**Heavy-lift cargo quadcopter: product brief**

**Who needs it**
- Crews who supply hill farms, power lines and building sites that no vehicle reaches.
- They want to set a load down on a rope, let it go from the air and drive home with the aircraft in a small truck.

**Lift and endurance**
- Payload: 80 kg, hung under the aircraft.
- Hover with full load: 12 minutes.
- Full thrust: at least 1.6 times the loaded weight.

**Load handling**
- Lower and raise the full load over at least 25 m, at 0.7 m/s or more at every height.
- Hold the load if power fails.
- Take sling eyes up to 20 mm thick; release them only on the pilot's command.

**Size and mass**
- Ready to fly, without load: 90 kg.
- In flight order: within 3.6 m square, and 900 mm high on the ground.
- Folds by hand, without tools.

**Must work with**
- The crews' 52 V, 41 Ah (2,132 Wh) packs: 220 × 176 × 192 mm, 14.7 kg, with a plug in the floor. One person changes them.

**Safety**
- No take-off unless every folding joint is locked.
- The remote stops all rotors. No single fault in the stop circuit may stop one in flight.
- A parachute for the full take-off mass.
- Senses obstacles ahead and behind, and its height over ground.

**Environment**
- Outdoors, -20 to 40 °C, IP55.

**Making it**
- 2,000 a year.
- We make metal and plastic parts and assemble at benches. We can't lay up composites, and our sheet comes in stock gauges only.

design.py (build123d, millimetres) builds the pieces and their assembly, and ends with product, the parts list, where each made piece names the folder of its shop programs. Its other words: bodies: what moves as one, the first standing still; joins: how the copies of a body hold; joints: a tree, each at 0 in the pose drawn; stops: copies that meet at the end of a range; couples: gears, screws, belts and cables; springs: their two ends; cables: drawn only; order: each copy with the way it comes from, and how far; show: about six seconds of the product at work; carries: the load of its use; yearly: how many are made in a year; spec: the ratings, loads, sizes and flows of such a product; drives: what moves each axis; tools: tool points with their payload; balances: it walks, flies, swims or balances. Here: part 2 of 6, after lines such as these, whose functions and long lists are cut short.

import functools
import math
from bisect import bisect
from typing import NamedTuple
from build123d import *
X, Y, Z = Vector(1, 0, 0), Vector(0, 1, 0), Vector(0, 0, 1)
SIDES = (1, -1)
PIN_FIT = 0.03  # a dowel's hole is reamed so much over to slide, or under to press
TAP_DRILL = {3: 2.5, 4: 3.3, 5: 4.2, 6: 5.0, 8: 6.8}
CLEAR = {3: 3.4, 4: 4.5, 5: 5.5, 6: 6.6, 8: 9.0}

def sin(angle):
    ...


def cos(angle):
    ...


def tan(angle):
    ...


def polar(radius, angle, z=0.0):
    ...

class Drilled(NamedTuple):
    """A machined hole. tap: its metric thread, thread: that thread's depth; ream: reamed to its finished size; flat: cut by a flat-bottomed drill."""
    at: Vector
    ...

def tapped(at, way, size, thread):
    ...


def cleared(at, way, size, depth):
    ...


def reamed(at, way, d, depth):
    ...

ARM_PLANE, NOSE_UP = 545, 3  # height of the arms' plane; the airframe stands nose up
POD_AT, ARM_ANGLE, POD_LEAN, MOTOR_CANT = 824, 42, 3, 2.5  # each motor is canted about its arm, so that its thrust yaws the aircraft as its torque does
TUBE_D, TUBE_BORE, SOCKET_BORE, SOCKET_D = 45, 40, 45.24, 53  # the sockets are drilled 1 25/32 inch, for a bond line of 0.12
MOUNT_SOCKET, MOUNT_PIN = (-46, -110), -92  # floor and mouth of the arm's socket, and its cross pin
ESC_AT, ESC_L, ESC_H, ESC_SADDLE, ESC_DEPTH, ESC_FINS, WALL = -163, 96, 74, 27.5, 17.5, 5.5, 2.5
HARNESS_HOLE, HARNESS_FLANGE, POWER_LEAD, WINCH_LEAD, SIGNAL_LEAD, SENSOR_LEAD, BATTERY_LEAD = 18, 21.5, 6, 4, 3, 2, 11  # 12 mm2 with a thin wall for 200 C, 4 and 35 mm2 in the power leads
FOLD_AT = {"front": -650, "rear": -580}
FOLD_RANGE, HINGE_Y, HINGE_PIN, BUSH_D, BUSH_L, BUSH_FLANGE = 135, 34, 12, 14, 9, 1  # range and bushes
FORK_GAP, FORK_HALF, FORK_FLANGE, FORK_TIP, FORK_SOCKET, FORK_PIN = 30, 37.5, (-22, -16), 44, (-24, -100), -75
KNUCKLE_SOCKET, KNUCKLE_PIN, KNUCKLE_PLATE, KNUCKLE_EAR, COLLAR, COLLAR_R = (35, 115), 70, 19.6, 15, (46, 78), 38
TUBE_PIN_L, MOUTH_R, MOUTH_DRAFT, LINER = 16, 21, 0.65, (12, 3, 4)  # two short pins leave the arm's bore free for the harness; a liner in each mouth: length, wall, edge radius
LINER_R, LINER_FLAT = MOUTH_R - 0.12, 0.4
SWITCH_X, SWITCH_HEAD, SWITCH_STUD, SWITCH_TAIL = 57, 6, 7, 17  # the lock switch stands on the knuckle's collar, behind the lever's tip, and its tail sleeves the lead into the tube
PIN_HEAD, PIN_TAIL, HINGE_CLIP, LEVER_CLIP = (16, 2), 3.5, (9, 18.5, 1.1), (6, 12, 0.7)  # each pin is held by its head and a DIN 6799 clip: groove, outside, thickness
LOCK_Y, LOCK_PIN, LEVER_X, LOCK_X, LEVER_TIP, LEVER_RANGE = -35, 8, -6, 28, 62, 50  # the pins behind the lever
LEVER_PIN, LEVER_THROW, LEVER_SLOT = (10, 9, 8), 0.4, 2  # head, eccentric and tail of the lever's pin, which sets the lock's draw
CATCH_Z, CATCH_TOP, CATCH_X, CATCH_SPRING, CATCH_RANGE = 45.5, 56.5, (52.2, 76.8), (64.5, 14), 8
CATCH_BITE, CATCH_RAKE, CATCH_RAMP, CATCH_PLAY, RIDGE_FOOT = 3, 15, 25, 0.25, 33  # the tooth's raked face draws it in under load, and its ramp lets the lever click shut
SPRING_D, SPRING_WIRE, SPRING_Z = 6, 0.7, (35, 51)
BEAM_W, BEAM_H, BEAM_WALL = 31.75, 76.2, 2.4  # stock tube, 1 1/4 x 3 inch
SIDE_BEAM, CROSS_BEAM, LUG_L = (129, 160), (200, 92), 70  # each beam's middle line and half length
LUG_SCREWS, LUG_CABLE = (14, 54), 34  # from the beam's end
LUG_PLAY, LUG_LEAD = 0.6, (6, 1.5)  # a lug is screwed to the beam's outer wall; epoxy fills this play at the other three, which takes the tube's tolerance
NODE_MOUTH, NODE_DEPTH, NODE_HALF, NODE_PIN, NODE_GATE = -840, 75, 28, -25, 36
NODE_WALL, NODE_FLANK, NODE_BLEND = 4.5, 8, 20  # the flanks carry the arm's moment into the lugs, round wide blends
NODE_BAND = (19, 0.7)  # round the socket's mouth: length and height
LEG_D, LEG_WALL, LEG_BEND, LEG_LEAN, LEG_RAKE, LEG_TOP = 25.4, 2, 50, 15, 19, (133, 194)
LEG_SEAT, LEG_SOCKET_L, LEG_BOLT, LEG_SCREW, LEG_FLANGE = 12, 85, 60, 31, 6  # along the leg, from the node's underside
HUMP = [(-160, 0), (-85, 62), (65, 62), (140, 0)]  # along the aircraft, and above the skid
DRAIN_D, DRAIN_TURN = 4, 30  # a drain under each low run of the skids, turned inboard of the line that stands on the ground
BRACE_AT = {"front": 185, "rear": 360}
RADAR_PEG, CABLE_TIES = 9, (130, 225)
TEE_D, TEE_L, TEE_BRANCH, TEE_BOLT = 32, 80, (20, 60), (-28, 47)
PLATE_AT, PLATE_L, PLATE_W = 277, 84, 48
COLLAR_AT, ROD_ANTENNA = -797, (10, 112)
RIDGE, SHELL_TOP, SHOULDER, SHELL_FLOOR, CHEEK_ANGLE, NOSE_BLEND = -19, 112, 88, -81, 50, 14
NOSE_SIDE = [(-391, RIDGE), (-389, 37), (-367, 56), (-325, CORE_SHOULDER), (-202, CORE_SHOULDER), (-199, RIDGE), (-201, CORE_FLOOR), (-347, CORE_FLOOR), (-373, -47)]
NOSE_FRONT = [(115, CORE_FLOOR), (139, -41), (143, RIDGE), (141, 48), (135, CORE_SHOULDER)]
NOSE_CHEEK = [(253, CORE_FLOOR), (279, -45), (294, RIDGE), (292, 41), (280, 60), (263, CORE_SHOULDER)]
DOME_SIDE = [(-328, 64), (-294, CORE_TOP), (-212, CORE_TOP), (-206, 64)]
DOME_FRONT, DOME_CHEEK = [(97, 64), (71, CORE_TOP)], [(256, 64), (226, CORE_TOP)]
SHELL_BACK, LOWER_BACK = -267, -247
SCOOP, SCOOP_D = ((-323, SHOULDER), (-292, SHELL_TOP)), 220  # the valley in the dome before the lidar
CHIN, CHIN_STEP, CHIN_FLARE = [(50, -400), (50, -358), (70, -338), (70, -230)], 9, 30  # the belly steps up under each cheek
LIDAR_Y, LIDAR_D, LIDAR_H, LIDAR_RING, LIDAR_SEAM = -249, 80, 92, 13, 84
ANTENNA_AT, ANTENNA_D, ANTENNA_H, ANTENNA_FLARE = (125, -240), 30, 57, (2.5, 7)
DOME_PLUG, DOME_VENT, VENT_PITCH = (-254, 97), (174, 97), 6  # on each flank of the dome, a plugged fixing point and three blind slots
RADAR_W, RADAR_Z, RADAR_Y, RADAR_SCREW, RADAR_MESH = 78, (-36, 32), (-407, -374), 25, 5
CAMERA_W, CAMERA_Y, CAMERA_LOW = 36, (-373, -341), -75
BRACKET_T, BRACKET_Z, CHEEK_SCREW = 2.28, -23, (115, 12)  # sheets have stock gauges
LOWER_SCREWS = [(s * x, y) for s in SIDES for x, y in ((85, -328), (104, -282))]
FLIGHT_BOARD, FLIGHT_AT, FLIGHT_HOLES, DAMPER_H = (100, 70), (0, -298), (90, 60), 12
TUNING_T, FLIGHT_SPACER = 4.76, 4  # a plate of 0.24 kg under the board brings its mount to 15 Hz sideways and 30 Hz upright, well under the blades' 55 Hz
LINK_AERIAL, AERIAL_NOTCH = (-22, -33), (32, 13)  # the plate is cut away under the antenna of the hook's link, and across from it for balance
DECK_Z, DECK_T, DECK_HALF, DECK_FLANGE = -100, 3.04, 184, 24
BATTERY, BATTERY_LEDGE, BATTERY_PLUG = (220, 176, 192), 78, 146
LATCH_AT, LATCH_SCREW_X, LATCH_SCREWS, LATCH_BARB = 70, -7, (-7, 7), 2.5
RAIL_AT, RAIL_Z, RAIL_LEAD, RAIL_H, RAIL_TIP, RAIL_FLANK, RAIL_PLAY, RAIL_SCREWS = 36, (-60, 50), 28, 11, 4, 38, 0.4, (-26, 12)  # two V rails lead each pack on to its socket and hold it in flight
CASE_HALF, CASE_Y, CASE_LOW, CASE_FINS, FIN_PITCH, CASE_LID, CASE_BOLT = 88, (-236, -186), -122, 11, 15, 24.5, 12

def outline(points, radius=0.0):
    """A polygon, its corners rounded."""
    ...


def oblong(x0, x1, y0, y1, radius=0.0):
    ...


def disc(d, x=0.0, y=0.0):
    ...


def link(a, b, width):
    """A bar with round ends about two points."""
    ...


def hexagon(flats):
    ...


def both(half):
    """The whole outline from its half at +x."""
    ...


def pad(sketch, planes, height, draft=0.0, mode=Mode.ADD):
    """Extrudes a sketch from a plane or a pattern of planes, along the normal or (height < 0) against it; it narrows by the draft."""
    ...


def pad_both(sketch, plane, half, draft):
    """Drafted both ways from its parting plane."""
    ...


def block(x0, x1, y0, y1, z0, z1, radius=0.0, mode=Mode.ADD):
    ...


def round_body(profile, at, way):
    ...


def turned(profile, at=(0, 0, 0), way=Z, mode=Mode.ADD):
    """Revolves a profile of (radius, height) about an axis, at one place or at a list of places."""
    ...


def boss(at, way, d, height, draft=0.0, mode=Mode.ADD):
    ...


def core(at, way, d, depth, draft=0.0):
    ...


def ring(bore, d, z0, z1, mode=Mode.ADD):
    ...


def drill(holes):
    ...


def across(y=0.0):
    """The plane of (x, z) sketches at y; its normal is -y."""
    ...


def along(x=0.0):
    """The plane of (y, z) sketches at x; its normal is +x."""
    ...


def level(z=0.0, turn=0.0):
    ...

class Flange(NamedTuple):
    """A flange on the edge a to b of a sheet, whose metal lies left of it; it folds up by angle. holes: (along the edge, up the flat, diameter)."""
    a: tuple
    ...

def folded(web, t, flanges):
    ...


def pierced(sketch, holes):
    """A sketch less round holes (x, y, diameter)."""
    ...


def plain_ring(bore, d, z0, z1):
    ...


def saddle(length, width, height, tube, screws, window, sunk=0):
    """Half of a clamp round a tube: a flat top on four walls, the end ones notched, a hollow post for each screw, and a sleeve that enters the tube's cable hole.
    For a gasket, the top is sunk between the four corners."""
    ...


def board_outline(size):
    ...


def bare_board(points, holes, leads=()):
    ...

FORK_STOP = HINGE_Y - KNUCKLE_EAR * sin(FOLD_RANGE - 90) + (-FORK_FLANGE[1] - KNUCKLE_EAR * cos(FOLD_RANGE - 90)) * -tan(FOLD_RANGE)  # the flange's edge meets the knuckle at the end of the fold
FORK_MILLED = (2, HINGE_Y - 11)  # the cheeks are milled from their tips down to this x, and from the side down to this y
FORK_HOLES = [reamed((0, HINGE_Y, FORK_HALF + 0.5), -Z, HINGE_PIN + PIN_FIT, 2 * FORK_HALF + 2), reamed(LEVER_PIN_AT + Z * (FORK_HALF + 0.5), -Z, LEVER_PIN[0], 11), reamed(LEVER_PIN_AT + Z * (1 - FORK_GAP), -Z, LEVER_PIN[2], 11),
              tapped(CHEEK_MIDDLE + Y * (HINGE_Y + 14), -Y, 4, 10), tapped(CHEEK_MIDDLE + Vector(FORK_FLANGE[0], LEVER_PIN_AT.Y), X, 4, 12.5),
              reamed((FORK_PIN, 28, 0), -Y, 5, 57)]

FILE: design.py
def make_hinge_fork(blank=False):
    """A socket for the stub, a flange, and two cheeks that overlap the knuckle and share the flight moment with the pin."""
    (back, front), (floor, mouth), wide = FORK_FLANGE, FORK_SOCKET, HINGE_Y + 14
    with BuildPart() as fork:
        half = [(-44, 0), (-44, FORK_HALF + 0.3), (wide + 0.3, FORK_HALF + 0.3), (wide + 0.3, FORK_GAP - 0.7), (FORK_STOP, FORK_GAP - 0.7), (FORK_STOP, 0)]
        pad(outline(half[1:-1] + [(y, -z) for y, z in reversed(half[1:-1])], 1), along(front), back - front, 1)
        for s in SIDES:
            pad(oblong(-43, wide, *sorted((s * (FORK_GAP - 0.7), s * FORK_HALF)), 1), along(front), FORK_TIP - front, 0.55)
            pad(oblong(-24.5, 24.5, *sorted((s * 8, s * FORK_HALF)), 7), along(back), -24, 1)
            pad(oblong(-21, 21, *sorted((s * 17.5, s * (FORK_HALF - 4))), 4.5), along(back - 24), 24, 1, Mode.SUBTRACT)
        pad(outline([(8, wide + 1), (FORK_TIP + 1, 20), (FORK_TIP + 1, wide + 1)]), level(-40), 80, mode=Mode.SUBTRACT)
        turned([(0, mouth), (26, mouth), (27.6, back), (26.6, front), (26.1, 0), (0, 0)], way=X)
        turned([(0, mouth), (SOCKET_BORE / 2 - 0.3, mouth), (SOCKET_BORE / 2 - 1, floor - 0.4), (MOUTH_R - 0.1, floor - 0.4), (MOUTH_R + front * tan(MOUTH_DRAFT), front), (MOUTH_R, 0), (0, 0)], way=X, mode=Mode.SUBTRACT)
        if not blank:
            turned([(0, mouth), (SOCKET_BORE / 2, mouth), (SOCKET_BORE / 2, floor), (0, floor)], way=X, mode=Mode.SUBTRACT)
            for s in SIDES:
                block(FORK_MILLED[0], FORK_TIP, -45, wide + 1, *sorted((s * 28, s * FORK_GAP)), mode=Mode.SUBTRACT)
                pad(oblong(front + 0.25, 12, *sorted((s * (FORK_GAP - 9.6), s * FORK_GAP)), 4.75), across(FORK_MILLED[1]), FORK_MILLED[1] - wide - 1, mode=Mode.SUBTRACT)
            drill(FORK_HOLES)
    return fork.part


KNUCKLE_FACE, KNUCKLE_LAND, KNUCKLE_STEP = FORK_GAP - BUSH_FLANGE - 0.05, FORK_GAP - 0.08, 41
LOCK_SWITCH, LOCK_EAR = Vector(SWITCH_X, 1 - COLLAR_R + (SWITCH_X - COLLAR[0] - 4) * tan(0.55), 0), 9
KNUCKLE_HOLES = [Drilled(LOCK_SWITCH, Y, TAP_DRILL[5], 15.5, 5, 7.4), reamed((0, HINGE_Y, FORK_GAP), -Z, BUSH_D, 2 * FORK_GAP + 1), reamed((LOCK_X, LOCK_Y, FORK_GAP), -Z, LOCK_PIN + PIN_FIT, 2 * FORK_GAP + 1), *(reamed((KNUCKLE_PIN, s * COLLAR_R, 0), -Y * s, 5, 20) for s in SIDES),
                 *(tapped((COLLAR[0] + 6, 0, s * CATCH_Z), -X, 4, 7.5) for s in SIDES)]
SPRING_SEATS = [Drilled(Vector(*CATCH_SPRING, s * COLLAR_R), -Z * s, SPRING_D + 0.5, COLLAR_R - SPRING_Z[0] - 0.4) for s in SIDES]


def make_hinge_knuckle(blank=False):
    """A socket for the arm tube with a hollow collar, and two plates that carry the bushes and the lock pin. It is symmetric, for left and right arms."""
    (floor, mouth), (start, end), ear = KNUCKLE_SOCKET, COLLAR, HINGE_Y + KNUCKLE_EAR
    with BuildSketch() as plan:
        add(outline([(start, ear + 0.5), (0, ear), (0, -20), (LOCK_X - 19, -26), (LOCK_X - 16, LOCK_Y - 4), (LOCK_X - 11, LOCK_Y - LOCK_EAR + 0.3), (start, LOCK_Y - LOCK_EAR - 0.1)]))
        add(disc(2 * KNUCKLE_EAR, 0, HINGE_Y))
    with BuildPart() as knuckle:
        for s in SIDES:
            wing = [(19.6, 12), (20.6, KNUCKLE_PLATE), (52, KNUCKLE_PLATE), (52, FORK_GAP - 0.3), (21, FORK_GAP - 0.3), (16.6, 25)]
            pad(outline(both([(y, s * z) for y, z in wing])), along(start), -start - KNUCKLE_EAR - 1, 0.55)
            pad(oblong(-51, 51, *sorted((s * (FORK_GAP - 2), s * (FORK_GAP + 0.3)))) - oblong(-37, 37, -40, 40), along(start), KNUCKLE_STEP - 0.4 - start, 0.55)
        pad(plan.sketch, level(-40), 80, mode=Mode.INTERSECT)
        pad(oblong(-26, 26, -KNUCKLE_PLATE - 0.2, KNUCKLE_PLATE + 0.2), along(), -KNUCKLE_EAR - 1, -0.55, Mode.SUBTRACT)
        pad(outline(both([(24, -COLLAR_R), (COLLAR_R - 1, -17), (COLLAR_R - 1, 17), (24, COLLAR_R)]), 10), along(start), end - start, 0.55)
        pad(outline(both([(21, 6.5 - COLLAR_R), (COLLAR_R - 6.5, -15.5), (COLLAR_R - 6.5, 15.5), (21, COLLAR_R - 6.5)]), 6), along(end), start + 5 - end, 1, Mode.SUBTRACT)
        core([(start + 5, sy * 22, sz * 24.2) for sy in SIDES for sz in SIDES], -X, 4.8, 12, 2)
        for s in SIDES:
            pad(disc(12, 0, s * CATCH_Z) + oblong(-6, 6, *sorted((s * (COLLAR_R - 2), s * CATCH_Z))), along(start), 6, 1)
        turned([(0, 0), (25.8, 0), (26.5, start), (26.5, start + 5), (25.4, mouth), (0, mouth)], way=X)
        turned([(0, mouth), (SOCKET_BORE / 2 - 0.3, mouth), (SOCKET_BORE / 2 - 1.1, floor + 0.4), (MOUTH_R - floor * tan(MOUTH_DRAFT), floor + 0.4), (MOUTH_R, 0), (0, 0)], way=X, mode=Mode.SUBTRACT)
        if not blank:
            turned([(0, mouth), (SOCKET_BORE / 2, mouth), (SOCKET_BORE / 2, floor), (0, floor)], way=X, mode=Mode.SUBTRACT)
            for s in SIDES:
                block(-KNUCKLE_EAR - 1, KNUCKLE_STEP, -52, 52, *sorted((s * KNUCKLE_FACE, s * 32)), mode=Mode.SUBTRACT)
                block(KNUCKLE_STEP, start - 1, -52, 52, *sorted((s * KNUCKLE_LAND, s * 32)), mode=Mode.SUBTRACT)
            drill(KNUCKLE_HOLES + SPRING_SEATS)
    return knuckle.part


LEVER_HUB, LEVER_HUB_D, LEVER_FACE, LEVER_PLATE, LEVER_PANEL = FORK_GAP - 0.85, 15.4, LOCK_Y - 13, 3, 1.2
MAGNET_SUNK, RIDGE_X = 1.2, 50  # the magnet meets the lock switch only when the arm is home and the lever shut
MAGNET_AT = Vector(SWITCH_X, LEVER_FACE + LEVER_PLATE)
LEVER_HOLES = [reamed((LEVER_X, LOCK_Y, LEVER_HUB), -Z, LEVER_PIN[1], 2 * LEVER_HUB + 1), Drilled(MAGNET_AT, -Y, 3.1, MAGNET_SUNK)]


def ridge_face(z):
    """The raked face of the ridge on the lever's tip, behind which the safety catch drops."""
    return LEVER_FACE - (z - RIDGE_FOOT) * tan(CATCH_RAKE)


def make_lock_lever(blank=False):
    """A steel hook on a cover plate: its finger draws the lock pin in and comes to rest at dead centre, where it carries 6 kN at full thrust."""
    inner, hook, seat = LEVER_FACE + LEVER_PLATE, LOCK_X + LOCK_PIN / 2, LOCK_Y - LOCK_PIN / 2
    with BuildPart() as lever:
        pad(outline([(LEVER_X, -LEVER_HUB), (0, -LEVER_HUB), (8, -FORK_HALF), (LEVER_TIP - 3, -FORK_HALF), (LEVER_TIP, 3 - FORK_HALF), (LEVER_TIP, FORK_HALF - 3), (LEVER_TIP - 3, FORK_HALF), (8, FORK_HALF), (0, LEVER_HUB),
                     (LEVER_X, LEVER_HUB)]), across(inner), LEVER_PLATE)
        pad(outline([(6, 7 - LEVER_HUB), (12, 6 - FORK_HALF), (RIDGE_X - 3, 6 - FORK_HALF), (RIDGE_X - 3, FORK_HALF - 6), (12, FORK_HALF - 6), (6, LEVER_HUB - 7)]), across(LEVER_FACE), LEVER_PANEL, 65)
        for s in SIDES:
            pad(outline([(LEVER_FACE, s * RIDGE_FOOT), (LEVER_FACE, s * FORK_HALF), (ridge_face(FORK_HALF), s * FORK_HALF)]), along(RIDGE_X), LEVER_TIP - 3 - RIDGE_X)
        pad(disc(LEVER_HUB_D, LEVER_X, LOCK_Y) + oblong(LEVER_X, LEVER_X + 6, inner, LOCK_Y), level(-LEVER_HUB), 2 * LEVER_HUB)
        pad(outline([(LEVER_X, inner), (hook + 7, inner), (hook + 6, LOCK_Y + 6), (hook + 1, LOCK_Y + 6), (hook, LOCK_Y + 3), (hook, seat), (LEVER_X, seat)]), level(1 - KNUCKLE_PLATE), 2 * KNUCKLE_PLATE - 2)
        if not blank:
            drill(LEVER_HOLES)
    return lever.part


LEVER_PIN_GROUND, LEVER_PIN_STEP = (LEVER_PIN[0] - 0.03, LEVER_PIN[1] - 0.15, LEVER_PIN[2] - 0.03), LEVER_HUB + 0.25
LEVER_GROOVE, HINGE_GROOVE = (-FORK_HALF - 0.9, -FORK_HALF - 0.1), (-FORK_HALF - 1.25, -FORK_HALF - 0.1)


def make_lever_pin():
    """Turned by its slot, it moves the lever in or out until the arm shuts without play; a set screw then locks it."""
    (head, middle, tail), end = LEVER_PIN_GROUND, FORK_HALF + PIN_TAIL
    with BuildPart() as pin:
        boss(Z * LEVER_PIN_STEP, Z, head, FORK_HALF - LEVER_PIN_STEP)
        boss((0, -LEVER_THROW, -LEVER_PIN_STEP), Z, middle, 2 * LEVER_PIN_STEP)
        turned([(0, -LEVER_PIN_STEP), (tail / 2, -LEVER_PIN_STEP), (tail / 2, 0.6 - end), (tail / 2 - 0.6, -end), (0, -end)])
        ring(LEVER_CLIP[0], head, *LEVER_GROOVE, Mode.SUBTRACT)
        block(-LEVER_SLOT / 2, LEVER_SLOT / 2, -head, head, FORK_HALF - 1.5, FORK_HALF, mode=Mode.SUBTRACT)
    return pin.part


def make_hinge_pin():
    r, (head, high), end = HINGE_PIN / 2, PIN_HEAD, FORK_HALF + PIN_TAIL
    with BuildPart() as pin:
        turned([(0, -end), (r - 0.8, -end), (r, 0.8 - end), (r, FORK_HALF), (head / 2, FORK_HALF), (head / 2, FORK_HALF + high - 0.5), (head / 2 - 0.5, FORK_HALF + high), (0, FORK_HALF + high)])
        ring(HINGE_CLIP[0], head, *HINGE_GROOVE, Mode.SUBTRACT)
    return pin.part


def make_magnet():
    with BuildPart() as magnet:
        turned([(0, 0), (1.35, 0), (1.5, 0.15), (1.5, 1.35), (1.35, 1.5), (0, 1.5)])
    return magnet.part

CATCH_TIP = (ridge_face(FORK_HALF - CATCH_BITE) - CATCH_PLAY, FORK_HALF - CATCH_BITE)
CATCH_TOOTH = (CATCH_TIP, (CATCH_TIP[0] - 1 - (CATCH_BITE + 0.7) / tan(CATCH_RAMP), FORK_HALF + 0.7))


def make_safety_catch():
    """A rocker on the collar: the lever rides in under its ramp, its tooth drops behind the lever's ridge, and a thumb on the other end lifts it."""
    # cored from the side
    foot, (tooth, nose), z, half = COLLAR_R - (CATCH_SPRING[0] - COLLAR[0]) * tan(0.55), CATCH_TOOTH, CATCH_Z, (CATCH_X[1] - CATCH_X[0]) / 2
    thumb = z - (z - foot - 18.5 * sin(CATCH_RANGE)) / cos(CATCH_RANGE)
    with BuildSketch() as section:
        Polygon(nose, (tooth[0] - 1, tooth[1]), tooth, (ridge_face(38.5) - CATCH_PLAY, 38.5), (-16, 44), (-16, foot), (-12.5, foot), (-12.5, 44.5), (-7, 44.5), (-4.5, 40), (4.5, 40), (7, 44), (15, 44), (16, thumb), (18.5, thumb), (20, 43), (27, 41),
                (29, 43.5), (12, CATCH_TOP), (-30, CATCH_TOP), (nose[0], 40.5), align=None)
        fillet(section.vertices().group_by(Axis.Y)[-1], 40)
    with BuildPart() as catch:
        pad_both(section.sketch, along(), half, 0.5)
        for s in SIDES:
            pad(outline([(-55, 39.7), (-7.5, 47), (-5, 54), (-29, 53.2)], 0.8), along(s * half), s * (1.2 - half), 0.5, Mode.SUBTRACT)
            pad(outline([(5.5, 47), (23.5, 45.4), (11, 52.5), (5.5, 53.4)], 0.8), along(s * half), s * (5.3 - half), 0.5, Mode.SUBTRACT)
            core([(s * half, 7.6, 50), (s * half, -0.6, 52.2)], -X * s, 3.8, half - 1.2, 0.5)
            core((s * half, 20.2, 46.4), -X * s, 2.8, half - 1.2, 0.5)
            core((s * half, 0, z), -X * s, 5.35, half, 0.5)
        core((0, CATCH_SPRING[1], SPRING_Z[1]), -Z, SPRING_D + 0.4, 14, -1)
    return catch.part


def make_catch_spring():
    return plain_ring(SPRING_D - 2 * SPRING_WIRE, SPRING_D, 0, SPRING_Z[1] - SPRING_Z[0])


def make_hinge_bush():
    """Flanged plain bush, 12 x 14; its flange is the thrust washer."""
    with BuildPart() as bush:
        turned([(HINGE_PIN / 2 + 0.02, -BUSH_L), (BUSH_D / 2, -BUSH_L), (BUSH_D / 2, 0), (10, 0), (10, BUSH_FLANGE), (HINGE_PIN / 2 + 0.02, BUSH_FLANGE)])
    return bush.part


def make_mouth_liner():
    """Bonded into the mouths of fork and knuckle; the harness slides over its round edge as the arm folds. Its face is at z = 0."""
    (length, wall, radius), r = LINER, LINER_R
    with BuildPart() as liner:
        turned([(r - wall, 0), (r, 0), (r - length * tan(MOUTH_DRAFT), -length), (r - wall - length * tan(MOUTH_DRAFT), -length)])
        with BuildSketch(Plane.XZ):
            with BuildLine():
                edge, bore = (r - 0.6, 0), (r - wall - radius * tan(MOUTH_DRAFT), -radius)
                RadiusArc(bore, edge, radius + 0.5)
                Polyline(edge, (0, 0), (0, -radius), bore)
            make_face()
        revolve(axis=Axis.Z, mode=Mode.SUBTRACT)
        pad(oblong(r - LINER_FLAT, r + 1, -6, 6), level(), -length, -MOUTH_DRAFT, Mode.SUBTRACT)  # the gate's stub lies on this flat
    return liner.part


def carbon_tube(start, end, holes):
    with BuildPart() as tube:
        turned([(TUBE_BORE / 2, start), (TUBE_D / 2, start), (TUBE_D / 2, end), (TUBE_BORE / 2, end)], way=X)
        for x, d in holes:
            core((x, -TUBE_D, 0), Y, d, 2 * TUBE_D)
    return tube.part


def make_stub_tube(end):
    fold = FOLD_AT[end]
    return carbon_tube(NODE_MOUTH - NODE_DEPTH, fold + FORK_SOCKET[0], [(NODE_MOUTH + NODE_PIN, 5), (fold + FORK_PIN, 5)])


def make_arm_tube(end):
    fold = FOLD_AT[end]
    return carbon_tube(fold + KNUCKLE_SOCKET[0], MOUNT_SOCKET[0], [(fold + SWITCH_X, 4), (fold + KNUCKLE_PIN, 5), (ESC_AT, HARNESS_HOLE), (MOUNT_PIN, 5)])


ANTENNA_SEAT = 36
ANTENNA_COLLAR_HOLES = [tapped((0, 0, -ANTENNA_SEAT), Z, 5, 7)]


def make_antenna_collar(blank=False):
    with BuildPart() as collar:
        pad_both(disc(TUBE_D + 7) + oblong(-5, 5, -ANTENNA_SEAT, -TUBE_D / 2), along(), 11, 0.8)
        for s in SIDES:
            core((s * 11, 0, 0), -X * s, TUBE_D + 0.45, 11, 0.8)
            pad(oblong(-2.6, 2.6, 2.5 - ANTENNA_SEAT, -TUBE_D / 2 - 3, 1.5), along(s * 11), -s * 6.5, 1, Mode.SUBTRACT)
        core((0, 0, -ANTENNA_SEAT), Z, TAP_DRILL[5] - 0.3, 9.4, 1)
        if not blank:
            drill(ANTENNA_COLLAR_HOLES)
    return collar.part


def make_rod_antenna():
    d, length = ROD_ANTENNA
    with BuildPart() as rod:
        turned([(0, 6), (2.5, 6), (2.5, 0), (d / 2 - 1, 0), (d / 2 - 1, -8), (d / 2, -10), (d / 2, 2 - length), (d / 2 - 2, -length), (0, -length)])
    return rod.part


def make_lock_switch():
    with BuildPart() as switch:
        turned([(0, -SWITCH_TAIL), (1.8, -SWITCH_TAIL), (1.8, -SWITCH_STUD), (2.5, -SWITCH_STUD), (2.5, 0), (0, 0)])
        pad(hexagon(7), level(), SWITCH_HEAD)
    return switch.part


# ---------------------------------------------------------------- centre frame
# The node lies along its arm, from the socket's mouth; turned over, it serves all four corners.
NODE = Pos(POD_AT, POD_AT, 0) * Rot(0, 0, ARM_ANGLE) * Pos(NODE_MOUTH, 0, 0)
CORNER = Plane(NODE.inverse())  # the airframe's axes, as the node sees them
LEG_WAY = Vector(tan(LEG_LEAN), tan(LEG_RAKE), -1).normalized()
LEG_ACROSS = Z.cross(LEG_WAY).normalized()
LEG_HEAD = Vector(*LEG_TOP, -BEAM_H / 2)
LEG_SCREWS = [LEG_HEAD + LEG_ACROSS * s * LEG_SCREW for s in SIDES]
LUG_W, LUG_H = BEAM_W - 2 * BEAM_WALL - 0.2, BEAM_H - 2 * BEAM_WALL - 0.2 - LUG_PLAY
CROSS_FACE = CROSS_BEAM[0] + BEAM_W / 2
LUG_POINTS = [*((Vector(SIDE_BEAM[0], SIDE_BEAM[1] - at, 0), X) for at in LUG_SCREWS), *((Vector(CROSS_BEAM[1] - at, CROSS_BEAM[0], 0), Y) for at in LUG_SCREWS)]


def in_node(point):
    return CORNER.from_local_coords(tuple(point))


NODE_HOLES = [*(tapped(in_node(p + way * LUG_W / 2), in_node(Z * 0) - in_node(way), 6, 18) for p, way in LUG_POINTS),
              *(tapped(in_node((p.X, p.Y, s * BEAM_H / 2)), -Z * s, 6, 16) for p in LEG_SCREWS for s in SIDES), reamed((NODE_PIN, NODE_HALF, 0), -Y, 5, 2 * NODE_HALF + 1)]


def node_plan(wall, lugs, flank=0.0):
    """The corner between the two beams and the socket, in the airframe's axes."""
    (sx, sy), (cy, cx), half, reach = SIDE_BEAM, CROSS_BEAM, (LUG_W if lugs else BEAM_W) / 2 - wall, (LUG_L - wall) * lugs
    gusset, inner = 11 + 0.5 * flank, half - LUG_PLAY * lugs
    right, left = (Plane(NODE).from_local_coords((-wall, s * (NODE_HALF - flank), 0)) for s in (-1, 1))
    kinks = [(sx + half, right.Y - (right.X - sx - half) * tan(ARM_ANGLE)), (left.X - (left.Y - cy - half) / tan(ARM_ANGLE), cy + half)]
    with BuildSketch() as plan:
        Polygon((sx - inner, sy - reach), (sx + half, sy - reach), kinks[0], tuple(right)[:2], tuple(left)[:2], kinks[1], (cx - reach, cy + half), (cx - reach, cy - inner), (sx - inner - gusset, cy - inner), (sx - inner, cy - inner - gusset), align=None)
        blended = [plan.vertices().sort_by_distance((*p, 0))[0] for p in kinks]
        fillet([v for v in plan.vertices() if v not in blended], 2.5)
        for p in kinks:
            fillet(plan.vertices().sort_by_distance((*p, 0))[0], NODE_BLEND - flank)
    return plan.sketch


def make_frame_node(blank=False):
    """An H-section corner: two lugs go into the beams, the socket takes the stub, and two posts take the leg."""
    h, web, outer = BEAM_H / 2, 2, max(LEG_SCREWS, key=lambda p: p.X)
    post = in_node(outer)
    with BuildPart() as node:
        pad_both(node_plan(0, False), CORNER, h, 1)
        pad_both(node_plan(0, True), CORNER, LUG_H / 2, 1.02)
        pad_both(oblong(-NODE_BAND[0], 0, -NODE_HALF - NODE_BAND[1], NODE_HALF + NODE_BAND[1], 1.5), level(), NODE_HALF + 2, 1.04)
        pad_both(oblong(SIDE_BEAM[0] + BEAM_W / 2 - 3, outer.X, outer.Y - 8, outer.Y + 6), CORNER, h, 1)
        pad_both(oblong(post.X - 6, post.X + 5, post.Y, 3 - NODE_HALF), level(), h, 1)
        for s in SIDES:
            pad(node_plan(NODE_WALL, True, NODE_FLANK), CORNER.offset(s * h), -s * (h - web), 1, Mode.SUBTRACT)
            pad(oblong(-NODE_DEPTH - 6, -NODE_WALL - 1, NODE_FLANK - 1.8 - NODE_HALF, NODE_HALF + 1.8 - NODE_FLANK, 4), level(s * h), -s * (h - web), 1, Mode.SUBTRACT)
            pad(oblong(-NODE_BAND[0] - 6, -NODE_WALL, NODE_FLANK - 3 - NODE_HALF, NODE_HALF + 3 - NODE_FLANK, 3), level(s * h), -s * (h - web), 1, Mode.SUBTRACT)
            boss([in_node((p.X, p.Y, 0)) for p in LEG_SCREWS], Z * s, 17, h, 1)
            core([in_node((p.X, p.Y, s * h)) for p in LEG_SCREWS], -Z * s, 4.8, h, 1)
            pad(link(Vector(post.X - 9, -NODE_HALF - 1.5), Vector(post.X - 1.5, 0.6 - NODE_HALF), 6.4), level(s * h), -s * h, 1, Mode.SUBTRACT)
            pad(oblong(-NODE_DEPTH - 36, -NODE_DEPTH + 4, -13, 11, 6), level(s * web), -s * web, 3, Mode.SUBTRACT)
        pad_both(outline([(-12, NODE_HALF - 3), (0, NODE_HALF - 3), (0, NODE_GATE), (-4, NODE_GATE)]), level(), 3, 1)
        for s in SIDES:
            pad(outline([(-NODE_DEPTH + 8, s * h), (-22, s * (NODE_HALF + 1)), (1, s * (NODE_HALF + 1)), (1, s * h)]), across(40), 80, mode=Mode.SUBTRACT)
        for s in SIDES:
            lead = outline([(0, s * (LUG_H / 2 - LUG_LEAD[1])), (LUG_LEAD[0], s * LUG_H / 2), (0, s * LUG_H / 2)])
            pad(lead, Plane(CORNER.location * Plane((SIDE_BEAM[0] - BEAM_W / 2, SIDE_BEAM[1] - LUG_L, 0), x_dir=Y, z_dir=X).location), BEAM_W, mode=Mode.SUBTRACT)
            pad(lead, Plane(CORNER.location * Plane((CROSS_BEAM[1] - LUG_L, CROSS_FACE, 0), x_dir=X, z_dir=-Y).location), BEAM_W, mode=Mode.SUBTRACT)
        for p, way in LUG_POINTS:
            boss(in_node(p - way * (LUG_W / 2 - 2)), in_node(way) - in_node(Z * 0), 10, LUG_W - 4)
        turned([(0, -2), (NODE_HALF - 0.5, -2), (NODE_HALF - 0.5, -NODE_DEPTH - 3), (0, -NODE_DEPTH - 4.2)], way=X)
        pad(disc(2 * NODE_HALF + 4.6) & oblong(-13, 13, -h, h), along(-1), 1 - NODE_BAND[0])
        turned([(0, 1), (SOCKET_BORE / 2 - 0.3, 1), (SOCKET_BORE / 2 - 1, 0.4 - NODE_DEPTH), (18.2, 0.4 - NODE_DEPTH), (18, -NODE_DEPTH - 4.5), (0, -NODE_DEPTH - 4.5)], way=X, mode=Mode.SUBTRACT)
        if not blank:
            core(X, -X, SOCKET_BORE, NODE_DEPTH + 1)
            drill(NODE_HOLES)
    return node.part


def beam_holes(half, side):
    """A beam lies along x, its outer face toward +y."""
    holes = [cleared((s * (half - at), BEAM_W / 2, 0), -Y, 6, BEAM_WALL + 2) for s in SIDES for at in LUG_SCREWS]
    if side:
        holes += [Drilled(Vector(s * (half - LUG_CABLE), 0, -BEAM_H / 2), Z, HARNESS_HOLE, BEAM_WALL + 1) for s in SIDES]
        holes += [Drilled(Vector(s * RAIL_AT, -BEAM_W / 2, z), Y, 3.3, BEAM_WALL + 2) for s in SIDES for z in RAIL_SCREWS]
        return holes + [Drilled(Vector(s * LATCH_AT + u, LATCH_SCREW_X, BEAM_H / 2), -Z, 3.3, BEAM_WALL + 2) for s in SIDES for u in LATCH_SCREWS]
    return holes + [*(cleared((s * CASE_BOLT, 0, -BEAM_H / 2), Z, 6, BEAM_WALL + 1) for s in SIDES), *(Drilled(Vector(s * CASE_BOLT, 0, BEAM_H / 2), -Z, 11, BEAM_WALL + 1) for s in SIDES)]


def beam(half, side):
    x, y, t = BEAM_W / 2, BEAM_H / 2, BEAM_WALL
    with BuildPart() as part:
        pad(oblong(-x, x, -y, y) - oblong(t - x, x - t, t - y, y - t), along(-half), 2 * half)
        drill(beam_holes(half, side))
    return part.part


def make_side_beam():
    return beam(SIDE_BEAM[1], True)


def make_cross_beam():
    return beam(CROSS_BEAM[1], False)


# ---------------------------------------------------------------- landing gear
AIR = Pos(0, 0, ARM_PLANE) * Rot(-NOSE_UP, 0, 0)
LEG_TILT = LEG_WAY.get_angle(-Z)
LEG_BORE = 25.8  # drilled 1 1/64 inch; the epoxy in the play sets with the sockets bolted to the frame, and so takes up the loop's bending tolerance
# A socket lies along -z from the node's underside; its flange is tilted about y.
SOCKET_FACE = Plane((0, 0, 0), x_dir=(cos(LEG_TILT), 0, -sin(LEG_TILT)), z_dir=(sin(LEG_TILT), 0, cos(LEG_TILT)))
SOCKET_R = 16.8
SOCKET_HOLES = [*(cleared(Y * s * LEG_SCREW, -SOCKET_FACE.z_dir, 6, LEG_FLANGE + 1) for s in SIDES), cleared((0, SOCKET_R, -LEG_BOLT), -Y, 5, 2 * SOCKET_R + 1)]


def make_leg_socket(blank=False):
    with BuildPart() as socket:
        pad(outline([(-22, -14), (-8, -LEG_SCREW - 9), (8, -LEG_SCREW - 9), (22, -14), (22, 14), (8, LEG_SCREW + 9), (-8, LEG_SCREW + 9), (-22, 14)], 6), level(12), -32, 1.5)
        split(bisect_by=SOCKET_FACE.offset(-LEG_FLANGE))
        boss(Z * 9, -Z, 2 * SOCKET_R + 1.2, LEG_SOCKET_L + 9, 0.5)
        split(bisect_by=SOCKET_FACE, keep=Keep.BOTTOM)
        turned([(0, -LEG_SOCKET_L), (LEG_BORE / 2 - 0.3, -LEG_SOCKET_L), (LEG_BORE / 2 - 1, -LEG_SEAT - 0.4), (9.5, -LEG_SEAT - 0.4), (11.6, 12), (0, 12)], mode=Mode.SUBTRACT)
        if not blank:
            core(-Z * LEG_SOCKET_L, Z, LEG_BORE, LEG_SOCKET_L - LEG_SEAT)
            drill(SOCKET_HOLES)
    return socket.part


def leg_point(sx, sy, run):
    """A point on a leg's axis, in the airframe's axes."""
    p = LEG_HEAD + LEG_WAY * run
    return Vector(sx * p.X, sy * p.Y, p.Z)


def loop_corners(sx):
    """The landing loop from its front end to its rear end; its skids lie level on the floor."""
    def skid(y, height):
        z = (LEG_D / 2 + height - ARM_PLANE + y * sin(NOSE_UP)) / cos(NOSE_UP)
        return Vector(sx * (LEG_HEAD.X + (LEG_HEAD.Z - z) * tan(LEG_LEAN)), y, z)

    def foot(sy):
        drop = ARM_PLANE - LEG_D / 2 + LEG_HEAD.Z * cos(NOSE_UP) - sy * LEG_HEAD.Y * sin(NOSE_UP)
        return leg_point(sx, sy, drop / (sy * LEG_WAY.Y * sin(NOSE_UP) - LEG_WAY.Z * cos(NOSE_UP)))
    return [leg_point(sx, -1, LEG_SEAT), foot(-1), *(skid(*p) for p in HUMP), foot(1), leg_point(sx, 1, LEG_SEAT)]


def leg_frame(sx, sy, run, y_dir):
    """z up the leg."""
    up = (leg_point(sx, sy, 0) - leg_point(sx, sy, 1))
    return Plane(leg_point(sx, sy, run), x_dir=y_dir.cross(up), z_dir=up)


def socket_frame(sx, sy):
    return leg_frame(sx, sy, 0, Z.cross(leg_point(sx, sy, 1) - leg_point(sx, sy, 0)).normalized())


def tee_frame(sx, sy):
    """x toward the other loop."""
    up = leg_point(sx, sy, 0) - leg_point(sx, sy, 1)
    return leg_frame(sx, sy, BRACE_AT["front" if sy < 0 else "rear"], up.cross(X * -sx).normalized())


def plate_frame(sx):
    """-y forward."""
    up = leg_point(sx, -1, 0) - leg_point(sx, -1, 1)
    return leg_frame(sx, -1, PLATE_AT + PLATE_L / 2, up.cross(X).normalized())


def tie_frame(run):
    """On the right rear leg; x toward the other loop."""
    return leg_frame(1, 1, run, (leg_point(1, 1, 0) - leg_point(1, 1, 1)).cross(-X).normalized())


def make_cable_tie():
    """Round the leg and the radars' lead."""
    r = LEG_D / 2

    def loop(grow):
        return disc(2 * (r + grow)) + disc(SIGNAL_LEAD + 2 * grow + 0.6, r + SIGNAL_LEAD / 2) + oblong(r - 3, r + SIGNAL_LEAD / 2, -1.8 - grow, 1.8 + grow)
    with BuildPart() as tie:
        pad(loop(1.2) + oblong(-r - 5, -r, -3, 3) - loop(0), level(-2.4), 4.8)
    return tie.part


def loop_drains(sx):
    """Rain runs from the nodes into the legs; it leaves on each side of the hump, before it can freeze there."""
    corners, down = loop_corners(sx), Vector(0, sin(NOSE_UP), -cos(NOSE_UP))
    runs = [((a + b) / 2, down.rotate(Axis(a, b - a), sx * DRAIN_TURN)) for a, b in (corners[1:3], corners[-3:-1])]
    return [Drilled(middle + out * LEG_D / 2, -out, DRAIN_D, LEG_WALL + 3) for middle, out in runs]


def loop_holes(sx):
    frames = [(socket_frame(sx, sy), -LEG_BOLT) for sy in SIDES] + [(tee_frame(sx, sy), TEE_BOLT[0]) for sy in SIDES]
    plate = plate_frame(sx)
    return [*(cleared(f.from_local_coords((0, LEG_D / 2, z)), -f.y_dir, 5, LEG_D + 1) for f, z in frames), Drilled(plate.from_local_coords((0, LEG_D / 2, 0)), -plate.y_dir, 3.3, LEG_WALL + 3), *loop_drains(sx)]


def landing_loop(sx):
    """Bent soft, then aged to T6."""
    corners = loop_corners(sx)
    with BuildPart() as loop:
        with BuildLine() as path:
            FilletPolyline(*corners, radius=LEG_BEND)
        with BuildSketch(Plane(corners[0], z_dir=corners[1] - corners[0])):
            Circle(LEG_D / 2)
            Circle(LEG_D / 2 - LEG_WALL, mode=Mode.SUBTRACT)
        sweep(path=path.line)
        drill(loop_holes(sx))
    return loop.part


def make_right_loop():
    return landing_loop(1)


def make_left_loop():
    return landing_loop(-1)


TEE_WAY = Vector(math.sqrt(1 - LEG_WAY.X ** 2), 0, LEG_WAY.X)  # the brace, as the tee sees it
TEE_BOLTS = [Z * TEE_BOLT[0], TEE_WAY * TEE_BOLT[1]]


def brace_tee(side):
    """One half of the clamp that joins a brace to a leg, with a web between the two."""
    mouth = TEE_BRANCH[1]
    with BuildPart() as tee:
        boss(Z * -TEE_L, Z, TEE_D, 2 * TEE_L)
        boss((0, 0, 0), TEE_WAY, TEE_D - 0.6, mouth + 1)
        reach = TEE_WAY * (mouth - 14)
        pad(outline([(12, TEE_L / 2 - 3), (reach.X - 3, reach.Z + 12), (reach.X + 3, reach.Z - 12), (12, 3 - TEE_L / 2)]), across(), -side * 2.5, 2)
        plan = outline([(-TEE_D, TEE_L / 2), (-TEE_D, -TEE_L / 2), *(((mouth - z * TEE_WAY.Z) / TEE_WAY.X, z) for z in (-TEE_L / 2, TEE_L / 2))])
        pad(plan, across(side * 0.2), -side * TEE_D, 1, Mode.INTERSECT)
        core(Z * -TEE_L / 2, Z, LEG_D, TEE_L)
        core(TEE_WAY * mouth, -TEE_WAY, LEG_D, mouth - 5)
        boss([p + Y * side * (LEG_D / 2 + 0.6) for p in TEE_BOLTS], Y * side, 12, TEE_D / 2 - LEG_D / 2 - 0.1, 3)
        core([p + Y * side * (TEE_D / 2 + 0.5) for p in TEE_BOLTS], -Y * side, 5.7, 6, 1)
    return tee.part


def make_tee_front():
    return brace_tee(-1)


def make_tee_back():
    return brace_tee(1)


def brace_holes(end):
    sy = -1 if end == "front" else 1
    middle = leg_point(0, sy, BRACE_AT[end])
    holes = [cleared(f.from_local_coords(TEE_BOLTS[1] + Y * LEG_D / 2) - middle, -f.y_dir, 5, LEG_D + 1) for f in (tee_frame(sx, sy) for sx in SIDES)]
    return holes + [Drilled(Z * LEG_D / 2, -Z, RADAR_PEG, LEG_D + 1)] * (end == "rear")


def brace_half(end):
    return round(leg_point(1, 1, BRACE_AT[end]).X - TEE_BRANCH[0])


def brace(end):
    half = brace_half(end)
    with BuildPart() as tube:
        turned([(LEG_D / 2 - LEG_WALL, -half), (LEG_D / 2, -half), (LEG_D / 2, half), (LEG_D / 2 - LEG_WALL, half)], way=X)
        drill(brace_holes(end))
    return tube.part


def make_front_brace():
    return brace("front")


def make_rear_brace():
    return brace("rear")


PLATE_BACK = LEG_D / 2 + 3.4
PLATE_HOLES = [cleared((0, PLATE_BACK, 0), -Y, 4, 5)]


def make_leg_plate(blank=False):
    """A flat plate on a sleeve that slides over the front leg."""
    r = LEG_D / 2
    with BuildPart() as plate:
        sleeve = [disc(2 * size) + oblong(-size, size, -low, 0) for size, low in ((PLATE_BACK, r + 2), (r + 0.05, r + 0.05))]
        pad_both(sleeve[0] + oblong(-PLATE_W / 2, PLATE_W / 2, -r - 4.2, -r - 1, 1.2) - sleeve[1], level(), PLATE_L / 2, 0.75)
        if not blank:
            drill(PLATE_HOLES)
    return plate.part


RADAR_SADDLE, RADAR_SCREWS = (116, 58, 17), [(sx * 50, sy * 21.5) for sx in SIDES for sy in SIDES]


def make_radar_saddle():
    return saddle(*RADAR_SADDLE, LEG_D, RADAR_SCREWS, RADAR_PEG)


def make_rear_radar():
    with BuildPart() as radar:
        pad(oblong(-56, 56, -27, 27, 6), level(), 8)
        pad(outline([(-56, 8), (56, 8), (52, 40), (16, 40), (14, 52), (-14, 52), (-16, 40), (-52, 40)], 3), across(22), 44)
        core([(x, y, 0) for x, y in RADAR_SCREWS], Z, 4, 8)
    return radar.part


def make_ground_radar():
    with BuildPart() as radar:
        pad(oblong(-60, 60, -34, 34, 8), level(), -10)
        pad(oblong(-42, 42, -30, 30, 6), level(-10), -6, 15)
        for x, d, length in ((-22, 7, 12), (24, 5, 7)):
            boss((x, -20, -16), -Z, d, length, 3)
        core([(x, y, 0) for x, y in RADAR_SCREWS], -Z, 4.5, 10)
    return radar.part


# ---------------------------------------------------------------- nose
def cheek_normal(s):
    return Vector(s * sin(CHEEK_ANGLE), -cos(CHEEK_ANGLE), 0)


def faceted(side, front, cheek, radius):
    """What a side view, a front view and the profiles of two cheeks have in common, grown by a radius that blends its facets."""
    cheek = [(0, cheek[0][1]), *cheek, (0, cheek[-1][1])]
    solid = Solid.extrude(along(-400).location * outline(side).face(), X * 800)
    solid = solid.intersect(Solid.extrude(across(0).location * outline(both(front)).face(), Y * -800)).solid()
    for s in SIDES:
        plane = Plane((0, 0, 0), x_dir=cheek_normal(s), z_dir=cheek_normal(s).cross(Z)).offset(-600)
        solid = solid.intersect(Solid.extrude(plane.location * outline(cheek).face(), plane.z_dir * 1200)).solid()
    return solid.clean().offset_3d([], radius, kind=Kind.ARC)


def dome_scoop(wall):
    low, high = (Vector(0, y, z) for y, z in SCOOP)
    up = (high - low).normalized()
    return Solid.make_cylinder(SCOOP_D / 2 + wall, 160, Plane(low + X.cross(up) * SCOOP_D / 2 - up * 60, z_dir=up))


def cheek_step(s, wall):
    def plan(z):
        grow = wall / cos(CHIN_FLARE) + (SHELL_FLOOR + CHIN_STEP - z) * tan(CHIN_FLARE)
        return Wire.make_polygon([(s * x, y, z) for x, y in [*((u - grow, v + 0.4 * grow) for u, v in CHIN), (200, CHIN[-1][1]), (200, CHIN[0][1])]])
    return Solid.make_loft([plan(SHELL_FLOOR - 1), plan(SHELL_FLOOR + CHIN_STEP + wall)], ruled=True)


@functools.cache
def nose_body(wall):
    dome = faceted(DOME_SIDE, DOME_FRONT, DOME_CHEEK, NOSE_BLEND - wall).cut(dome_scoop(wall))
    return faceted(NOSE_SIDE, NOSE_FRONT, NOSE_CHEEK, NOSE_BLEND - wall).cut(*(cheek_step(s, wall) for s in SIDES)).fuse(dome).clean()


def cheek_plane(s):
    """The outer face of a cheek, at its screw."""
    (u0, z0), (u1, z1), (x, z) = NOSE_CHEEK[2], NOSE_CHEEK[3], CHEEK_SCREW
    u = u0 + (u1 - u0) * (z - z0) / (z1 - z0)
    normal = (cheek_normal(s) * (z1 - z0) + Z * (u0 - u1)).normalized()
    return Plane((s * x, (x * sin(CHEEK_ANGLE) - u) / cos(CHEEK_ANGLE), z), x_dir=Z.cross(normal), z_dir=normal).offset(NOSE_BLEND)


def dome_plane(rows, out, aside, z):
    """A facet of the dome that looks along out, at a height and so far aside."""
    (u0, z0), (u1, z1) = rows
    normal = (out * (z1 - z0) + Z * (u0 - u1)).normalized()
    rise = (z - normal.Z * NOSE_BLEND - z0) / (z1 - z0)
    return Plane(out * (u0 + (u1 - u0) * rise) + aside + Z * (z0 + (z1 - z0) * rise), x_dir=Z.cross(normal), z_dir=normal).offset(NOSE_BLEND)


DOME_PLUGS = [dome_plane(DOME_FRONT, X * s, Y * DOME_PLUG[0], DOME_PLUG[1]) for s in SIDES]
DOME_VENTS = [dome_plane(DOME_CHEEK, cheek_normal(s), cheek_normal(s).cross(Z) * s * (DOME_VENT[0] + VENT_PITCH * k), DOME_VENT[1]) for s in SIDES for k in (-1, 0, 1)]
LIDAR_SCREWS = [polar(28, 45 + 90 * k) + Y * LIDAR_Y for k in range(4)]
ANTENNAS = [Vector(s * ANTENNA_AT[0], ANTENNA_AT[1], SHOULDER) for s in SIDES]
NODE_POSTS = [Vector(s * min(p.X for p in LEG_SCREWS), max(p.Y for p in LEG_SCREWS), BEAM_H / 2) for s in SIDES]
SHELL_POSTS = [Vector(p.X, -p.Y, p.Z) for p in NODE_POSTS]
UPPER_SHELL_HOLES = [cleared(plane.origin, -plane.z_dir, 4, WALL + 1) for plane in (*map(cheek_plane, SIDES), *DOME_PLUGS)]
WINDOW = outline([(-RADAR_W / 2 - 1, RIDGE), (-RADAR_W / 2 + 0.4, RADAR_Z[1] + 1), (RADAR_W / 2 - 0.4, RADAR_Z[1] + 1), (RADAR_W / 2 + 1, RIDGE), (RADAR_W / 2 - 0.4, RADAR_Z[0] - 1), (0.4 - RADAR_W / 2, RADAR_Z[0] - 1)])

def make_upper_shell(blank=False):
    """The nose's cover, with seats for the lidar and the antennas; at the back it stands clear of the frame."""
    with BuildPart() as shell:
        add(nose_body(0))
        add(nose_body(WALL), mode=Mode.SUBTRACT)
        split(bisect_by=level(RIDGE))
        pad(outline([(SHELL_BACK - 3, RIDGE - 1), (SHELL_BACK, BEAM_H / 2 + 2), (-170, BEAM_H / 2 + 2), (-170, RIDGE - 1)]), along(-170), 340, mode=Mode.SUBTRACT)
        pad(WINDOW, across(-395), 15, mode=Mode.SUBTRACT)
        boss(SHELL_POSTS, Z, 16, SHOULDER - 1 - BEAM_H / 2, -1.2)
        turned([(0, 0), (3.3, 0), (3.4, WALL), (5.6, WALL), (7.2, 75), (0, 75)], SHELL_POSTS, mode=Mode.SUBTRACT)
        core([p + Z * SHELL_TOP for p in LIDAR_SCREWS], -Z, 4.6, WALL, 1)
        core((0, LIDAR_Y, SHELL_TOP), -Z, 24, WALL, 1)
        core(ANTENNAS, -Z, 10.4, WALL, 1)
        pad(oblong(-1.8, 1.8, -6, 6), DOME_VENTS, -0.8, 55, Mode.SUBTRACT)
        if not blank:
            drill(UPPER_SHELL_HOLES)
    return shell.part


CHIN_SCREWS = [Vector(s * 30, -300, SHELL_FLOOR) for s in SIDES]
WELL_D = 10


def make_lower_shell():
    """The nose's belly; four wells reach up to the bracket."""
    wells = [Vector(x, y, BRACKET_Z) for x, y in LOWER_SCREWS]
    with BuildPart() as shell:
        add(nose_body(0))
        pad(outline([(LOWER_BACK, RIDGE + 1), (LOWER_BACK - 2, SHELL_FLOOR - 1), (-170, SHELL_FLOOR - 1), (-170, RIDGE + 1)]), along(-170), 340, mode=Mode.SUBTRACT)
        split(bisect_by=level(RIDGE), keep=Keep.BOTTOM)
        room = nose_body(WALL).cut(Solid.extrude(along(-170).location * outline([(LOWER_BACK - WALL, RIDGE + 1), (LOWER_BACK - WALL - 2, SHELL_FLOOR - 1), (-170, SHELL_FLOOR - 1), (-170, RIDGE + 1)]).face(), X * 340))
        add(room.cut(*(round_body([(0, 0), (WELL_D / 2 + 2.3, 0), (WELL_D / 2 + 3.5, 60), (0, 60)], p, -Z) for p in wells)), mode=Mode.SUBTRACT)
        turned([(0, 0), (2.2, 0), (2.3, WALL), (WELL_D / 2, WALL), (WELL_D / 2 + 1.2, 60), (0, 60)], wells, -Z, Mode.SUBTRACT)
        pad(outline([(SHELL_BACK - 3, RIDGE + 1), (SHELL_BACK, -BEAM_H / 2 - 4), (-170, -BEAM_H / 2 - 4), (-170, RIDGE + 1)]), along(-170), 340, mode=Mode.SUBTRACT)
        pad(WINDOW, across(-380), 30, mode=Mode.SUBTRACT)
        pad(oblong(-CAMERA_W / 2 - 1, CAMERA_W / 2 + 1, -388.5, CAMERA_Y[1] + 1, 4), level(SHELL_FLOOR), 45, -0.6, Mode.SUBTRACT)
        core(CHIN_SCREWS, Z, 4.6, WALL, 1)
        core((0, -300, SHELL_FLOOR), Z, 16, WALL, 1)
    return shell.part


def make_dome_plug():
    with BuildPart() as plug:
        turned([(0, -WALL - 1), (CLEAR[4] / 2 + 0.1, -WALL - 1), (CLEAR[4] / 2 + 0.1, 0), (3.2, 0), (2.8, 0.8), (0, 0.8)])
    return plug.part


def make_lidar_ring():
    with BuildPart() as part:
        turned([(22, 0), (LIDAR_D / 2 + 1.5, 0), (LIDAR_D / 2 + 0.6, LIDAR_RING), (LIDAR_D / 2 - 2, LIDAR_RING), (LIDAR_D / 2 - 2.3, WALL), (22.1, WALL)])
        posts = [p - Y * LIDAR_Y for p in LIDAR_SCREWS]
        boss(posts, Z, 9, LIDAR_RING, 2)
        core([p + Z * LIDAR_RING for p in posts], -Z, 4.8, LIDAR_RING, 1)
    return part.part


def make_lidar():
    r = LIDAR_D / 2
    with BuildPart() as lidar:
        turned([(0, 0), (r, 0), (r, 12), (r - 0.6, 12.6), (r - 0.6, LIDAR_H), (0, LIDAR_H)])
        fillet(lidar.edges().sort_by(Axis.Z)[-1], 6)
        turned([(r - 1.2, LIDAR_SEAM), (r, LIDAR_SEAM), (r, LIDAR_SEAM + 0.8), (r - 1.2, LIDAR_SEAM + 0.8)], mode=Mode.SUBTRACT)
        core((0, 0, LIDAR_H), -Z, LIDAR_D - 18, 0.6)
        core([p - Y * LIDAR_Y for p in LIDAR_SCREWS], Z, 4, 9)
    return lidar.part


def make_satellite_antenna():
    r = ANTENNA_D / 2
    with BuildPart() as post:
        turned([(0, -10), (5, -10), (5, 0), (r + ANTENNA_FLARE[0], 0), (r + ANTENNA_FLARE[0], 1), (r, 4), (r - 1, ANTENNA_H), (0, ANTENNA_H)])
        fillet(post.edges().filter_by_position(Axis.Z, 4, 4), ANTENNA_FLARE[1])
        fillet(post.edges().sort_by(Axis.Z)[-1], 4)
    return post.part


def make_front_radar():
    with BuildPart() as radar:
        pad(oblong(1 - RADAR_W / 2, RADAR_W / 2 - 1, *RADAR_Z, 5), across(RADAR_Y[1]), RADAR_Y[1] - RADAR_Y[0])
        chamfer(radar.edges().group_by(Axis.Y)[0], 1.5)
        pad(oblong(4 - RADAR_W / 2, RADAR_W / 2 - 4, RADAR_Z[0] + 3, RADAR_Z[1] - 3, 4), across(RADAR_Y[0]), -0.6, mode=Mode.SUBTRACT)
        with BuildSketch(across(RADAR_Y[0] + 0.6)):
            with Locations((0, sum(RADAR_Z) / 2)), GridLocations(RADAR_MESH, RADAR_MESH, 13, 11):
                Rectangle(RADAR_MESH - 1.5, RADAR_MESH - 1.5)
        extrude(amount=-0.6, mode=Mode.SUBTRACT)
        core([(s * RADAR_SCREW, RADAR_Y[1], 0) for s in SIDES], -Y, 4, 9)
    return radar.part


CAMERA_SCREWS = [Vector(s * 11, -355, BRACKET_Z) for s in SIDES]


def make_pilot_camera():
    front, back = CAMERA_Y
    with BuildPart() as camera:
        block(-CAMERA_W / 2, CAMERA_W / 2, front, back, CAMERA_LOW + 30, BRACKET_Z, 4)
        pad(oblong(-CAMERA_W / 2, CAMERA_W / 2, CAMERA_LOW, CAMERA_LOW + 30, 6), across(back), back - front + 10)
        boss((0, front - 10, CAMERA_LOW + 15), -Y, 22, 4, 10)
        core((0, front - 14, CAMERA_LOW + 15), Y, 15, 1.5, 30)
        core(CAMERA_SCREWS, -Z, 4, 9)
    return camera.part


def make_ground_camera():
    with BuildPart() as camera:
        pad(oblong(-62, 62, -338, -256, 6), level(SHELL_FLOOR), -22, 35)
        core([(s * 22, -297, SHELL_FLOOR - 22) for s in SIDES], Z, 16, 2, 30)
        core(CHIN_SCREWS, -Z, 4, 9)
    return camera.part


FLIGHT_POSTS = [Vector(FLIGHT_AT[0] + sx * FLIGHT_HOLES[0] / 2, FLIGHT_AT[1] + sy * FLIGHT_HOLES[1] / 2, BRACKET_Z) for sx in SIDES for sy in SIDES]
FLIGHT_RISE = BRACKET_T + DAMPER_H + TUNING_T + FLIGHT_SPACER
RADIO_AT, RADIO_SIZE = Vector(0, -243, BRACKET_Z + BRACKET_T), (96, 26, 44)
RADIO_SCREWS = [RADIO_AT + X * s * 38 for s in SIDES]
CROSS_SCREWS = [s * (CROSS_BEAM[1] - at) for s in SIDES for at in LUG_SCREWS]


def bracket_flanges():
    """Up against the cross beam, behind the radar, and inside each cheek."""
    t, foot = BRACKET_T, BRACKET_Z + 2 * BRACKET_T
    flanges = [Flange((88, -CROSS_FACE - 2 * t), (-88, -CROSS_FACE - 2 * t), 34, [(88 - x, -foot, CLEAR[6]) for x in CROSS_SCREWS]),
               Flange((-36, RADAR_Y[1] + 2 * t), (36, RADAR_Y[1] + 2 * t), 36, [*((36 + s * RADAR_SCREW, -foot, CLEAR[4]) for s in SIDES), (36, 20, 14)])]
    for s in SIDES:
        inner = cheek_plane(s).offset(-WALL - 2 * t)
        rise = (inner.origin.Z - foot) / inner.y_dir.Z
        middle = inner.origin - inner.y_dir * rise
        flanges.append(Flange(tuple(middle - inner.x_dir * 13)[:2], tuple(middle + inner.x_dir * 13)[:2], rise + 9, [(13, rise, 3.3)], 90 + math.degrees(math.asin(inner.z_dir.Z))))
    return flanges


def bracket_web():
    back, front, right, left = bracket_flanges()
    points = [back.a, back.b, (-88, -240), (-118, -268), left.a, left.b, (-80, -350), (-36, -362), front.a, front.b, (36, -362), (80, -350), right.a, right.b, (118, -268), (88, -240)]
    holes = [*((x, y, 3.3) for x, y in LOWER_SCREWS), *((p.X, p.Y, CLEAR[4]) for p in CAMERA_SCREWS + RADIO_SCREWS), *((p.X, p.Y, CLEAR[3]) for p in FLIGHT_POSTS), *((s * 72, -275, 26) for s in SIDES), (0, -300, 30)]
    return pierced(outline(points), holes)


def make_nose_bracket():
    return folded(bracket_web(), BRACKET_T, bracket_flanges())


def corner_holes(size):
    return [(sx * size[0] / 2, sy * size[1] / 2) for sx in SIDES for sy in SIDES]


def make_flight_board():
    return bare_board(board_outline(FLIGHT_BOARD), corner_holes(FLIGHT_HOLES))


def tuning_plate_sketch():
    (x, y), (wide, deep) = FLIGHT_BOARD, AERIAL_NOTCH
    left, right = LINK_AERIAL[0] - wide / 2, LINK_AERIAL[0] + wide / 2
    half = [(-x / 2, -y / 2), (left, -y / 2), (left, deep - y / 2), (right, deep - y / 2), (right, -y / 2), (x / 2, -y / 2)]
    return pierced(outline(half + [(-u, -v) for u, v in half], 3), [(u, v, CLEAR[3]) for u, v in corner_holes(FLIGHT_HOLES)])


def make_tuning_plate():
    """Austenitic, so that the compass doesn't feel it."""
    return folded(tuning_plate_sketch(), TUNING_T, [])


def make_damper():
    """Rubber bobbin with an M3 thread in each end."""
    return plain_ring(3, 8, 0, DAMPER_H)


def make_radio_module():
    x, y, z = RADIO_SIZE
    with BuildPart() as radio:
        block(-x / 2, x / 2, -y / 2, y / 2, 0, z, 3)
        core([p - RADIO_AT for p in RADIO_SCREWS], Z, 4, 9)
    return radio.part


CHUTE_HALF, CHUTE_Y, CHUTE_Z = 100, (CROSS_FACE + 10, CROSS_FACE + 190), (-70, 80)
ANCHORS, ANCHOR_T, ANCHOR_EYE = [Vector(sx * max(p.X for p in LEG_SCREWS), sy * min(p.Y for p in LEG_SCREWS), BEAM_H / 2) for sx in SIDES for sy in SIDES], 3, (12.5, 7)


def make_parachute():
    """Canopy, gas generator and trigger in one case; it hangs by a lug on the rear nodes and leans on the cross beam. The opening shock goes through its bridle."""
    h, (front, back), (low, high) = BEAM_H / 2, CHUTE_Y, CHUTE_Z
    with BuildPart() as case:
        block(-CHUTE_HALF, CHUTE_HALF, front, back, low, high - 12, 18)
        pad(oblong(-CHUTE_HALF - 2, CHUTE_HALF + 2, front - 2, back + 2, 20), level(high - 12), 12, 12)
        block(-120, 120, CROSS_FACE - 14, CROSS_FACE + 16, h, h + 4, 8)
        block(-24, 24, CROSS_FACE, front, -h + 2, -h + 16)
        core(NODE_POSTS, Z, CLEAR[6], 4)
    return case.part


def make_bridle_anchor():
    x, z = ANCHOR_EYE
    with BuildPart() as anchor:
        pad(link(Vector(), X * x, 14), level(), ANCHOR_T)
        pad(disc(2 * z, x, z) + oblong(x - z, x + z, 0, z) - disc(6, x, z), across(2), 4)
        core((0, 0, 0), Z, CLEAR[6], ANCHOR_T)
    return anchor.part


# ---------------------------------------------------------------- batteries and distribution
CARRIER_X = SIDE_BEAM[0] + BEAM_W / 2
DECK_SCREWS, DECK_SCREW_Z = (-95, 0, 95), DECK_Z + 14
PLUG_SCREWS = [Vector(x, s * BATTERY_PLUG, DECK_Z - DECK_T) for s in SIDES for x in (-38, 38)]
DUCT = (126, -60)  # where the rear arms' harnesses go down through the deck


def deck_flanges():
    x, y, up = CARRIER_X - 2 * DECK_T, DECK_HALF - 2 * DECK_T, DECK_SCREW_Z - DECK_Z - DECK_T
    holes = [(120 + at, up, CLEAR[5]) for at in DECK_SCREWS]
    return [Flange((x, -120), (x, 120), DECK_FLANGE, holes), Flange((-x, 120), (-x, -120), DECK_FLANGE, holes), Flange((-100, -y), (100, -y), DECK_FLANGE), Flange((100, y), (-100, y), DECK_FLANGE)]
